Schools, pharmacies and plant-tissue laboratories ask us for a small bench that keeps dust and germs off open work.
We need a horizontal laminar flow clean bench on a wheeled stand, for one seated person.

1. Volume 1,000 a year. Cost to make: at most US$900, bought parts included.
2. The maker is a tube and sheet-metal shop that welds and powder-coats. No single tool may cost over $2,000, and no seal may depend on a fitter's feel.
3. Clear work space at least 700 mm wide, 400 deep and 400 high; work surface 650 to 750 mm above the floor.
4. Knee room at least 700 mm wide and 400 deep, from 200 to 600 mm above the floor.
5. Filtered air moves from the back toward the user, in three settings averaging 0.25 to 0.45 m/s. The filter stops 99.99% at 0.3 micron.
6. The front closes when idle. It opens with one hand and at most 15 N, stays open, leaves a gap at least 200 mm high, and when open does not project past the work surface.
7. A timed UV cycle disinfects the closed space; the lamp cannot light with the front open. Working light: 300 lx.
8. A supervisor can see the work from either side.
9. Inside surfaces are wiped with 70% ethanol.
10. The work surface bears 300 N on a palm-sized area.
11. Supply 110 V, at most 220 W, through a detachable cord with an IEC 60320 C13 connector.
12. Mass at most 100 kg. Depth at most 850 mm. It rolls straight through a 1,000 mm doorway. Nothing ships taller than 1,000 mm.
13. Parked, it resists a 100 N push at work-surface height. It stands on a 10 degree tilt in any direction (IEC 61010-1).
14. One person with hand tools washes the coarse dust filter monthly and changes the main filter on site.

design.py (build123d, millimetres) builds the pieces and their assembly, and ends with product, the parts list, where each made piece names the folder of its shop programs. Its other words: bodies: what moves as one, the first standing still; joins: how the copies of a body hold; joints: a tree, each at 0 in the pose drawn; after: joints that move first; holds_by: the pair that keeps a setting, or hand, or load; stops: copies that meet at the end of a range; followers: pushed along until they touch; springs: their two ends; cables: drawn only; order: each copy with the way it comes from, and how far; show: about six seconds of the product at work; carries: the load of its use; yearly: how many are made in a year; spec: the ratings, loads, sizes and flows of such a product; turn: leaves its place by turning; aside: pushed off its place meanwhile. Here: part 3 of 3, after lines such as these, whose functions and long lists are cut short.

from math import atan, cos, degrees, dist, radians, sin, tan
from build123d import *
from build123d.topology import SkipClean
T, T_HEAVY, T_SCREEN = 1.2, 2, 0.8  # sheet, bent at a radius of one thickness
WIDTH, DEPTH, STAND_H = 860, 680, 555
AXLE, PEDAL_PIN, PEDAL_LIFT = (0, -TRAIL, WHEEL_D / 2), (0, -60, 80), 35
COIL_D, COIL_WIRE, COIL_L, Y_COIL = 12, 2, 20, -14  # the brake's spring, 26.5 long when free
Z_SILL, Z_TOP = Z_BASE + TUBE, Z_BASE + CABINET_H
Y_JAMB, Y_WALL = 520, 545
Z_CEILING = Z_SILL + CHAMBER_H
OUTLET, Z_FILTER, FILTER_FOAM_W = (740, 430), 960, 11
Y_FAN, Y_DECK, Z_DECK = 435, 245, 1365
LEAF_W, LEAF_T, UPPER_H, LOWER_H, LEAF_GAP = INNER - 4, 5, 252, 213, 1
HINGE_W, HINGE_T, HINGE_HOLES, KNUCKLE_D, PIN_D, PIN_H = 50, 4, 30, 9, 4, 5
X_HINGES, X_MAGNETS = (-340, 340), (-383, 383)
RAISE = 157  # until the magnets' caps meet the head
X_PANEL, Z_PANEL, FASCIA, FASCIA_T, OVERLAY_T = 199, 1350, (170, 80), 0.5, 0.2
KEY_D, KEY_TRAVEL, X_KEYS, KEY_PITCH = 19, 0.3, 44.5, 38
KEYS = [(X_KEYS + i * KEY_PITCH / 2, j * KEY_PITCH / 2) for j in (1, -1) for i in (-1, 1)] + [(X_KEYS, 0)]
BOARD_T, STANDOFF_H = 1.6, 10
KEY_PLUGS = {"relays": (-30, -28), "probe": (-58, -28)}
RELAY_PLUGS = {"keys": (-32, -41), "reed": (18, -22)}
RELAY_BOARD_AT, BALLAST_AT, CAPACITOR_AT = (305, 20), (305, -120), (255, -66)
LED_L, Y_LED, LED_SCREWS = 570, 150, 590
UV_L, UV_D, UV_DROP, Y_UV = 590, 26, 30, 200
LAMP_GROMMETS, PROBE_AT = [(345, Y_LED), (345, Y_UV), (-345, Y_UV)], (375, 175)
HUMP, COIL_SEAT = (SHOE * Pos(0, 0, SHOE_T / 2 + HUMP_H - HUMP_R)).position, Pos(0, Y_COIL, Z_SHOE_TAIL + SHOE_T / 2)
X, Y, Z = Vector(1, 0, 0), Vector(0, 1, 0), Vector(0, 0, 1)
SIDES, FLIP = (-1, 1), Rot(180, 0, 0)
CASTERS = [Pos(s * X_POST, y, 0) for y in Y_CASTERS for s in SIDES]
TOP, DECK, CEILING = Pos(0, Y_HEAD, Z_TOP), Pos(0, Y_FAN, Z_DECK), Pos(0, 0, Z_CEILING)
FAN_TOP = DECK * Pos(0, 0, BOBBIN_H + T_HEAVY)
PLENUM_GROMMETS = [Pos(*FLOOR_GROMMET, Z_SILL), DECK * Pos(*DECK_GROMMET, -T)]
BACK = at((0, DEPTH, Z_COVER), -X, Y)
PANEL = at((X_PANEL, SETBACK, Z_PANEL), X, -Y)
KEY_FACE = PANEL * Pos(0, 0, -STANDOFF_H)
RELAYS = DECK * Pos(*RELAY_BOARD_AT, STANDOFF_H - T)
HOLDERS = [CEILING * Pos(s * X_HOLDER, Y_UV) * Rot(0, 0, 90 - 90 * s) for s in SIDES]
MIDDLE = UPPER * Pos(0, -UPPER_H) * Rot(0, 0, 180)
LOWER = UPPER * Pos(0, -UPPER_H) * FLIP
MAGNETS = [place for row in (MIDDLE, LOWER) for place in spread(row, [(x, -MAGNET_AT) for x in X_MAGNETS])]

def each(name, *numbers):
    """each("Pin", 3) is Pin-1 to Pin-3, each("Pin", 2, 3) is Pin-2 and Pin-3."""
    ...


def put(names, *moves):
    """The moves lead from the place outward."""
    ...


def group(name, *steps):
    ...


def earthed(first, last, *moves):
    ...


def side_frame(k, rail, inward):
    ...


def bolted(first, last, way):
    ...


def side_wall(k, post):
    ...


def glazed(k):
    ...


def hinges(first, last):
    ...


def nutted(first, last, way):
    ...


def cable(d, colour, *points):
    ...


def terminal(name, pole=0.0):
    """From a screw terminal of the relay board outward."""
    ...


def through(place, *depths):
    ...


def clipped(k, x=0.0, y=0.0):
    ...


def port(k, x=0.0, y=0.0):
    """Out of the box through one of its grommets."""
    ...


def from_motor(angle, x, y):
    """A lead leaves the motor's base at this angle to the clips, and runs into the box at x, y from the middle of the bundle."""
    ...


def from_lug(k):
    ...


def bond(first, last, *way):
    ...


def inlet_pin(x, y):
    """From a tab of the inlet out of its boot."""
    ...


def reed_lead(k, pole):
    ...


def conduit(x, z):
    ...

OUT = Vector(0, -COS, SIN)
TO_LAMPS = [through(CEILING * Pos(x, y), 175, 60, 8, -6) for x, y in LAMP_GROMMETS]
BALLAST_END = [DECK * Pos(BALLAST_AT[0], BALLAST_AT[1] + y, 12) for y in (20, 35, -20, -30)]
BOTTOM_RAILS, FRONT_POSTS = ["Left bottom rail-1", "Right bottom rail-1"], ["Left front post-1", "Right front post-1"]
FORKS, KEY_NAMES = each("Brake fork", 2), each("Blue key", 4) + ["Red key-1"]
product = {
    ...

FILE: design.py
    "stops": [{"joint": "raise", "at": 0, "between": ["Upper leaf-1", "Stop buffer-1"]}, {"joint": "raise", "at": RAISE, "between": ["Magnet cap-3", "Front panel-1"]},
              {"joint": "fold", "at": 0, "between": ["Magnet strike-1", "Magnet-2"]}, {"joint": "fold", "at": 180, "between": ["Lower leaf-1", "Worktop-1"]},
              *[{"joint": f"brake {k}", "at": end, "between": [f"Brake pedal-{k}", f"Brake fork-{k}"]} for k in (1, 2) for end in (0, PEDAL_LIFT)]],
    "followers": [{"joint": f"shoe {k}", "between": [f"Brake shoe-{k}", f"Brake pedal-{k}"], "toward": 1} for k in (1, 2)],
    "springs": [{"copy": f"Brake spring-{k}", "from": [f"shoe {k}", (p * COIL_SEAT).position], "to": [f"fork {k}", (p * COIL_SEAT * Pos(0, 0, COIL_L)).position]}
                for k, p in enumerate(CASTERS[:2], 1)],
    "cables": [
        *[cable(2.5, colour, *inlet_pin(7 * s, 3), *reversed(port(3, -1.5 * s)), *clipped(3, 1.5 * s), *reversed(terminal("mains", s / 2)))
          for colour, s in (("black", -1), ("white", 1))],  # live, behind the fuse, and neutral
        cable(2.5, "green", *inlet_pin(0, 7), *reversed(from_lug(1))),  # earth
        bond(2, 6, DECK * Pos(290, 180, 90), DECK * Pos(220, 100, 100), DECK * Pos(220, -160, 115)),  # of the grille, with slack to lift it
        bond(3, 5, DECK * Pos(200, 185, 55), FAN_TOP * Pos(165, 120, 45)),  # of the fan, across its rubber mounts
        bond(7, 4, *conduit(-1.5, 0)),  # of the worktop
        bond(8, 9, *[BACK * Pos(x, y, -35) for x, y in ((190, -200), (100, -50), (-60, -150), (-205, 20), (-205, 120))]),  # of the rear cover, 900 long to stand it on the floor
        cable(5.4, "black", *from_motor(0, -1.3, 0), *reversed(terminal("fan"))),  # three speeds and neutral, 0.5 mm2 each
        *[cable(2.2, "brown", *from_motor(-22 * s, 2.4, 1.2 * s), RELAYS * Pos(-60 + 2 * s, 50, 42), *through(DECK * Pos(*CAPACITOR_AT) * Pos(10 * s, 0), 55, 36)) for s in SIDES],
        cable(4, "white", *terminal("light"), RELAYS * Pos(-5, 55, 40), DECK * Pos(345, -125, 45), *port(0, 0, -2), *TO_LAMPS[0][1:],
              CEILING * Pos(LED_L / 2 + 25, Y_LED, -18), CEILING * Pos(LED_L / 2, Y_LED, -18)),  # two cores
        cable(4, "white", *terminal("uv"), RELAYS * Pos(20, 55, 35), RELAYS * Pos(5, -50, 35), BALLAST_END[1], BALLAST_END[0]),  # two cores
        cable(3, "blue", *BALLAST_END[2:], *port(0, -1.6, 1.5), *TO_LAMPS[1][1:], HOLDERS[1] * Pos(30, 0, -18), HOLDERS[1] * Pos(12, 0, -18)),  # both pins of each cap
        cable(3, "blue", *BALLAST_END[2:], *port(0, 1.6, 1.5), CEILING * Pos(270, Y_UV, 40), *clipped(7), *clipped(8), *TO_LAMPS[2][1:], HOLDERS[0] * Pos(30, 0, -18), HOLDERS[0] * Pos(12, 0, -18)),
        cable(4.5, "grey", *through(RELAYS * Pos(*RELAY_PLUGS["keys"]), BOARD_T + 2, 30), DECK * Pos(285, -60, 50), DECK * Pos(265, -125, 45), *port(1),
              *through(KEY_FACE * FLIP * Pos(*KEY_PLUGS["relays"]), 40, BOARD_T + 2)),  # eight cores
        cable(2, "black", *through(CEILING * Pos(*PROBE_AT), T + 4, 40), *through(KEY_FACE * FLIP * Pos(*KEY_PLUGS["probe"]), 50, BOARD_T + 2)),  # two cores
        # Both reed switches lie in series with the UV relay's coil, so that neither a stray magnet nor one stuck switch lights the lamp
        cable(1.2, "grey", *reed_lead(0, -1.25), *reversed(reed_lead(1, -1.25))),
        *[cable(1.2, "grey", *reed_lead(k, 1.25), *conduit(2, s), *through(PLENUM_GROMMETS[0] * Pos(s, 0), -12, 12), *clipped(5, s), *clipped(6, s),
                *through(PLENUM_GROMMETS[1] * Pos(s, 0), -20, 12, 40), *through(RELAYS * Pos(*RELAY_PLUGS["reed"]) * Pos(1.25 * s, 0), 40, BOARD_T + 2)) for k, s in enumerate(SIDES)],
    ],
    "order": [
        side_frame(1, BOTTOM_RAILS[0], X), side_frame(2, BOTTOM_RAILS[1], -X),
        group("rear frame", put("Rear upright-1"), put(each("Rear rail", 2), 60 * Y), put("Rear upright-2", 60 * X)),
        group("foot frame", put("Foot rail-1"), put(each("Foot arm", 2), 60 * Y)),
        group("upper rail", put("Filter rail-1"), put(each("Clamp nut", 2), -30 * Y)),
        group("lower rail", put("Filter rail-2"), put([*each("Clamp nut", 3, 4), "Earth stud-8"], -30 * Y)),
        group("chamber", put("Chamber-1"), put([*each("Clinch nut M4", 6), "Earth stud-4"], 30 * Z), put("@upper rail", 200 * Y), put("@lower rail", 200 * Y)),
        *[group(f"box wall {k}", put(f"Box wall-{k}"), put(f"Clinch nut M4-{13 + k}", -30 * Z)) for k in (1, 2)],
        group("deck", put("Fan deck-1"), put(each("Clinch nut M4", 7, 13), -30 * Z), put(each("Board standoff", 5) + each("Earth stud", 3), -30 * Z),
              put("@box wall 1", 100 * Z), put("@box wall 2", 100 * Z)),
        group("back frame", put("Back frame-1"), put(each("Cover standoff", 8), -40 * Y)),
        group("back", put("Back panel-1"), put(each("Inlet nut", 2), -40 * Y), put(["Grille standoff-2", "Grille standoff-4"], -30 * Z)),
        group("front", put("Front panel-1"), put(each("Hinge nut", 4), 40 * Y), put(each("Board standoff", 6, 11), -30 * Y), put(["Grille standoff-1", "Grille standoff-3"], -30 * Z)),
        group("fan plate", put("Fan plate-1"), put([*each("Fan nut", 4), "Earth stud-5"], -30 * Z), put("Fan grommet-1", 20 * Z), put("Fan gasket-1", -30 * Z)),
        group("fan", put("Fan cradle-1"), put(each("Cable clip", 2) + each("Fan spacer", 4), 30 * Z), put(["Fan motor-1", "Fan impeller-1"], 150 * Z),
              put(each("Spring washer M4", 5, 8) + each("Spring washer M6", 4), -30 * Z), put(each("Motor screw", 4) + each("Spacer screw", 4), -30 * Z),
              put("@fan plate", 40 * Z), put("Inlet ring-1", 40 * Z), put("Finger guard-1", 20 * Z),
              put(each("Spring washer M4", 4) + each("Spring washer M6", 5, 8), 30 * Z), put(each("Fan screw", 4) + each("Spacer screw", 5, 8), 30 * Z),
              *earthed(5, 5, 30 * Z)),
        group("keys", put("Key board-1"), put("Display-1", -30 * Y), *[put([name, f"Key switch-{k}"], -30 * Y) for k, name in enumerate(KEY_NAMES, 1)]),
        group("worktop", put("Worktop-1"), put("Earth stud-7", -30 * Z), *earthed(7, 7, 8 * Z, 40 * Y), put(each("Reed switch", 2), -5 * Z, 20 * Y, -40 * Z)),
        group("filter", put("HEPA filter-1"), put("Filter gasket-1", -30 * Y), put("Outlet screen-1", -30 * Y)),
        group("stiffener", put("Cover stiffener-1"), put("Earth stud-9", 30 * Z)),
        group("cover", put("Rear cover-1"), put("@stiffener", -40 * Y), put(each("Cover stiffener", 2, 4), -40 * Y), put("Cover gasket-1", -40 * Y), *earthed(9, 9, -30 * Z)),
        group("retainer", put("Pad retainer-1"), put(each("Pad standoff", 9), -20 * Z), put("Earth stud-6", 20 * Z), put("Grille rib-1", -40 * Z), *earthed(6, 6, -20 * Z)),
        group("lower leaf", put("Lower leaf-1"), put(each("Magnet", 2), -20 * OUT), put(each("Magnet cap", 3, 4), 20 * OUT)),
        # The hinges stay whole; the middle ones lie open while their screws go in, with the other half out of the way
        group("middle hinges", put(hinges(3, 3)), put(hinges(4, 4), 30 * OUT),
              {**put(each("Leaf screw", 9, 12), -30 * OUT), "aside": {name: 60 * X for name in each("Hinge leaf", 3, 4)}},
              {**put(each("Leaf screw", 5, 8), 30 * OUT), "aside": {name: 60 * X for name in each("Hinge flap", 3, 4) + each("Leaf screw", 9, 12)}}),
        group("shield", put("Upper leaf-1"), put("@middle hinges", 30 * OUT), put(hinges(1, 1), 30 * OUT), put(hinges(2, 2), 30 * OUT), put(each("Leaf screw", 4), 30 * OUT),
              *nutted(1, 8, -OUT), put(each("Magnet strike", 2), 20 * OUT), put(each("Magnet cap", 2), -20 * OUT), put("@lower leaf", 60 * OUT), *nutted(9, 12, OUT)),
        # The side walls close on the chamber, deck and panels in the jig, so that no sheet has to slide in between them
        side_wall(1, FRONT_POSTS[0]), side_wall(2, FRONT_POSTS[1]),

        group("cabinet", put("@side wall 1"), put(each("Cross rail", 4), 60 * X), put("@chamber", 900 * X), put("@deck", 350 * Z),
              put("@back frame", 60 * Y), put("@back", 100 * Y), put("@front", -150 * Y), put("@side wall 2", 100 * X),
              *[put(f"{name}-{k}", s * 60 * X) for k, s in enumerate(SIDES, 1) for name in ("Pane frame", "Plenum side", "Side panel")],
              *[put([f"{name}-{k + n}", f"{name}-{k + n + 2}"], s * 30 * X) for name, n in (("Rivet nut M8", 12), ("Thread plug", 0)) for k, s in enumerate(SIDES, 1)],
              put(each("Rivet nut M8", 9, 12), -30 * Z), put("Rivet nut M5-1", 30 * X), put("Rivet nut M5-2", -30 * X), put("Conduit-1", -600 * Y),
              put("@worktop", -600 * Y), *earthed(4, 4, -60 * Z), *glazed(1), *glazed(2),
              put([*each("Lamp grommet", 3), "Temperature probe-1", *each("Plenum grommet", 2)], 30 * Z), put(each("Box grommet", 2), 20 * Y), put(each("Box grommet", 3, 4), -20 * Y),
              put(["LED lamp-1", *each("Lamp holder", 2)], -100 * Z, -300 * Y), put(each("Lamp screw", 6), -100 * Z, -300 * Y),
              {**put("UV lamp-1", -100 * Z, -300 * Y), "turn": {"at": [0, Y_UV, Z_CEILING - UV_DROP], "axis": X, "angle": 90}},
              put("@keys", 70 * Y, 300 * Z), put(each("Board screw", 6, 11), 70 * Y, 300 * Z), put("Fascia-1", -120 * Y), put("Overlay-1", -120 * Y),
              put("Mains inlet-1", 50 * Y), put(each("Inlet screw", 2), 30 * Y), put("Inlet boot-1", -35 * Y, -250 * X, -60 * Y, 200 * Z),
              put(each("Fan mount", 4), 200 * Z), put("@fan", 320 * Z), put(each("Mount nut", 4), 200 * Z),
              put(["Relay board-1", "Ballast-1", "Fan capacitor-1"], 200 * Z), put(each("Spring washer M4", 9, 11), 200 * Z), put(each("Board screw", 5) + each("Deck screw", 3), 200 * Z),
              put(each("Cable clip", 3, 4) + each("Cable clip", 7, 8), 320 * Z), put(each("Cable clip", 5, 6), -40 * X, 100 * Y), *earthed(1, 3, 200 * Z),
              put("Box lid-1", 200 * Z), put(each("Spring washer M4", 12, 13), 200 * Z), put(each("Lid screw", 2), 200 * Z),
              put("@filter", 200 * Y), *[put(each(name, count), 100 * Y) for name, count in (("Filter clamp", 2), ("Spring washer M5", 4), ("Clamp screw", 4))],
              *earthed(8, 8, 100 * Y), put("@cover", 60 * Y), put(each("Cover screw", 8), 30 * Y),
              put("@retainer", 60 * Z), put("Prefilter-1", 30 * Z), put("Grille-1", 30 * Z), put(each("Grille screw", 4) + each("Pad screw", 9), 30 * Z),
              *[put(f"{name}-{k}", -s * 30 * X) for k, s in enumerate(SIDES, 1) for name in ("Stop buffer", "Stop screw")],
              put("@shield", 150 * OUT), put(each("Hinge screw", 4), -120 * Y)),
        put("@side frame 1"), put("@rear frame", 60 * X), *bolted(1, 2, X), put("@foot frame", -700 * Y), *bolted(5, 6, X),
        put("@side frame 2", 100 * X), *bolted(3, 4, -X), *bolted(7, 8, -X), put("@cabinet", 100 * Z), *bolted(9, 12, -Z),
    ],
    "show": [{"move": {"fold": 180}, "seconds": 1.5}, {"move": {"key 5": KEY_TRAVEL}, "seconds": 0.2}, {"move": {"key 5": 0}, "seconds": 0.2}, {"light": True, "seconds": 0.6},
             {"move": {"fold": 0}, "seconds": 1.5}, {"move": {"fan": 1440}, "seconds": 2, "steady": True}],
    "carries": [{"on": ["Worktop-1"], "newtons": 300}],
    "spec": {
        "size": [WIDTH, None, Z_TOP], "volts": 110, "watts": 220, "mates": [], "wetted": ["Worktop-1"], "meets": ["water", "ethanol"], "range_c": [10, 30],
        "flows": [{"of": "air", "bar": 0.0034, "in": [0, Y_FAN, Z_TOP - 40], "out": [0, Y_WALL - 40, Z_FILTER]}],
        "loads": [{"on": "Grille-1", "newtons": 50, "way": [0, 0, -1]}],  # the weight of grille, pad and retainer, and the fan's suction on them
        "acts": [
            {"act": "fold the lower leaf up", "joint": "fold", "from": 180, "to": 0, "grip": "Magnet-2", "at": (MAGNETS[3] * Pos(0, 0, 1)).position,
             "hold": "Worktop-1", "by": ["Magnet-1", "Magnet-2"], "curve": [[180, 1], [140, 4.4], [100, 5.6], [50, 3.6], [11, 0], [2, -1.5], [0.5, -5], [0, -11]], "source": "worked"},
            {"act": "key press", "joint": "key 5", "from": 0, "to": KEY_TRAVEL, "grip": "Red key-1", "at": (PANEL * Pos(*KEYS[4], FASCIA_T)).position, "hold": "Front panel-1",
             "by": ["the bought switch's snap dome", "the overlay film"], "curve": [[0, 0.5], [0.15, 3], [0.25, 2.1], [KEY_TRAVEL, 4]], "source": "usual values"},
            {"act": "raise the folded shield to load", "joint": "raise", "from": 0, "to": 90, "grip": "Hinge leaf-3", "at": (MIDDLE * Pos(X_HINGES[0], 0)).position,
             "hold": "Worktop-1", "by": [], "curve": [[0, 2.5], [40, 10.5], [79, 13.5], [90, 13.2]], "source": "worked"},
            {"act": "pull the lower leaf off its magnets and lower it", "joint": "fold", "from": 0, "to": 180, "grip": "Lower leaf-1", "at": (LOWER * Pos(X_HINGES[1], 4 - LOWER_H, -PIN_H)).position,
             "hold": "Upper leaf-1", "by": ["Magnet-1", "Magnet-2"], "curve": [[0, 10], [0.5, 4.5], [2, 1.5], [11, 0], [50, -3.4], [100, -5.3], [140, -4.2], [180, -1]], "source": "worked"},
            {"act": "set a caster's brake", "joint": "brake 2", "from": PEDAL_LIFT, "to": 0, "grip": "Brake pedal-2", "at": (CASTERS[1] * Pos(PEDAL_PIN) * Pos(0, -27, -36)).position,
             "hold": "Front leg-2", "by": ["Brake spring-2", ["Brake shoe-2", "Brake pedal-2"], ["Brake shoe-2", "Caster wheel-2"]],
             "curve": [[PEDAL_LIFT, 12], [23, 12], [22, 60], [13, 42], [9, 58], [7, 49], [2.8, 0], [0, -25]], "source": "worked"},
        ],
    },
}
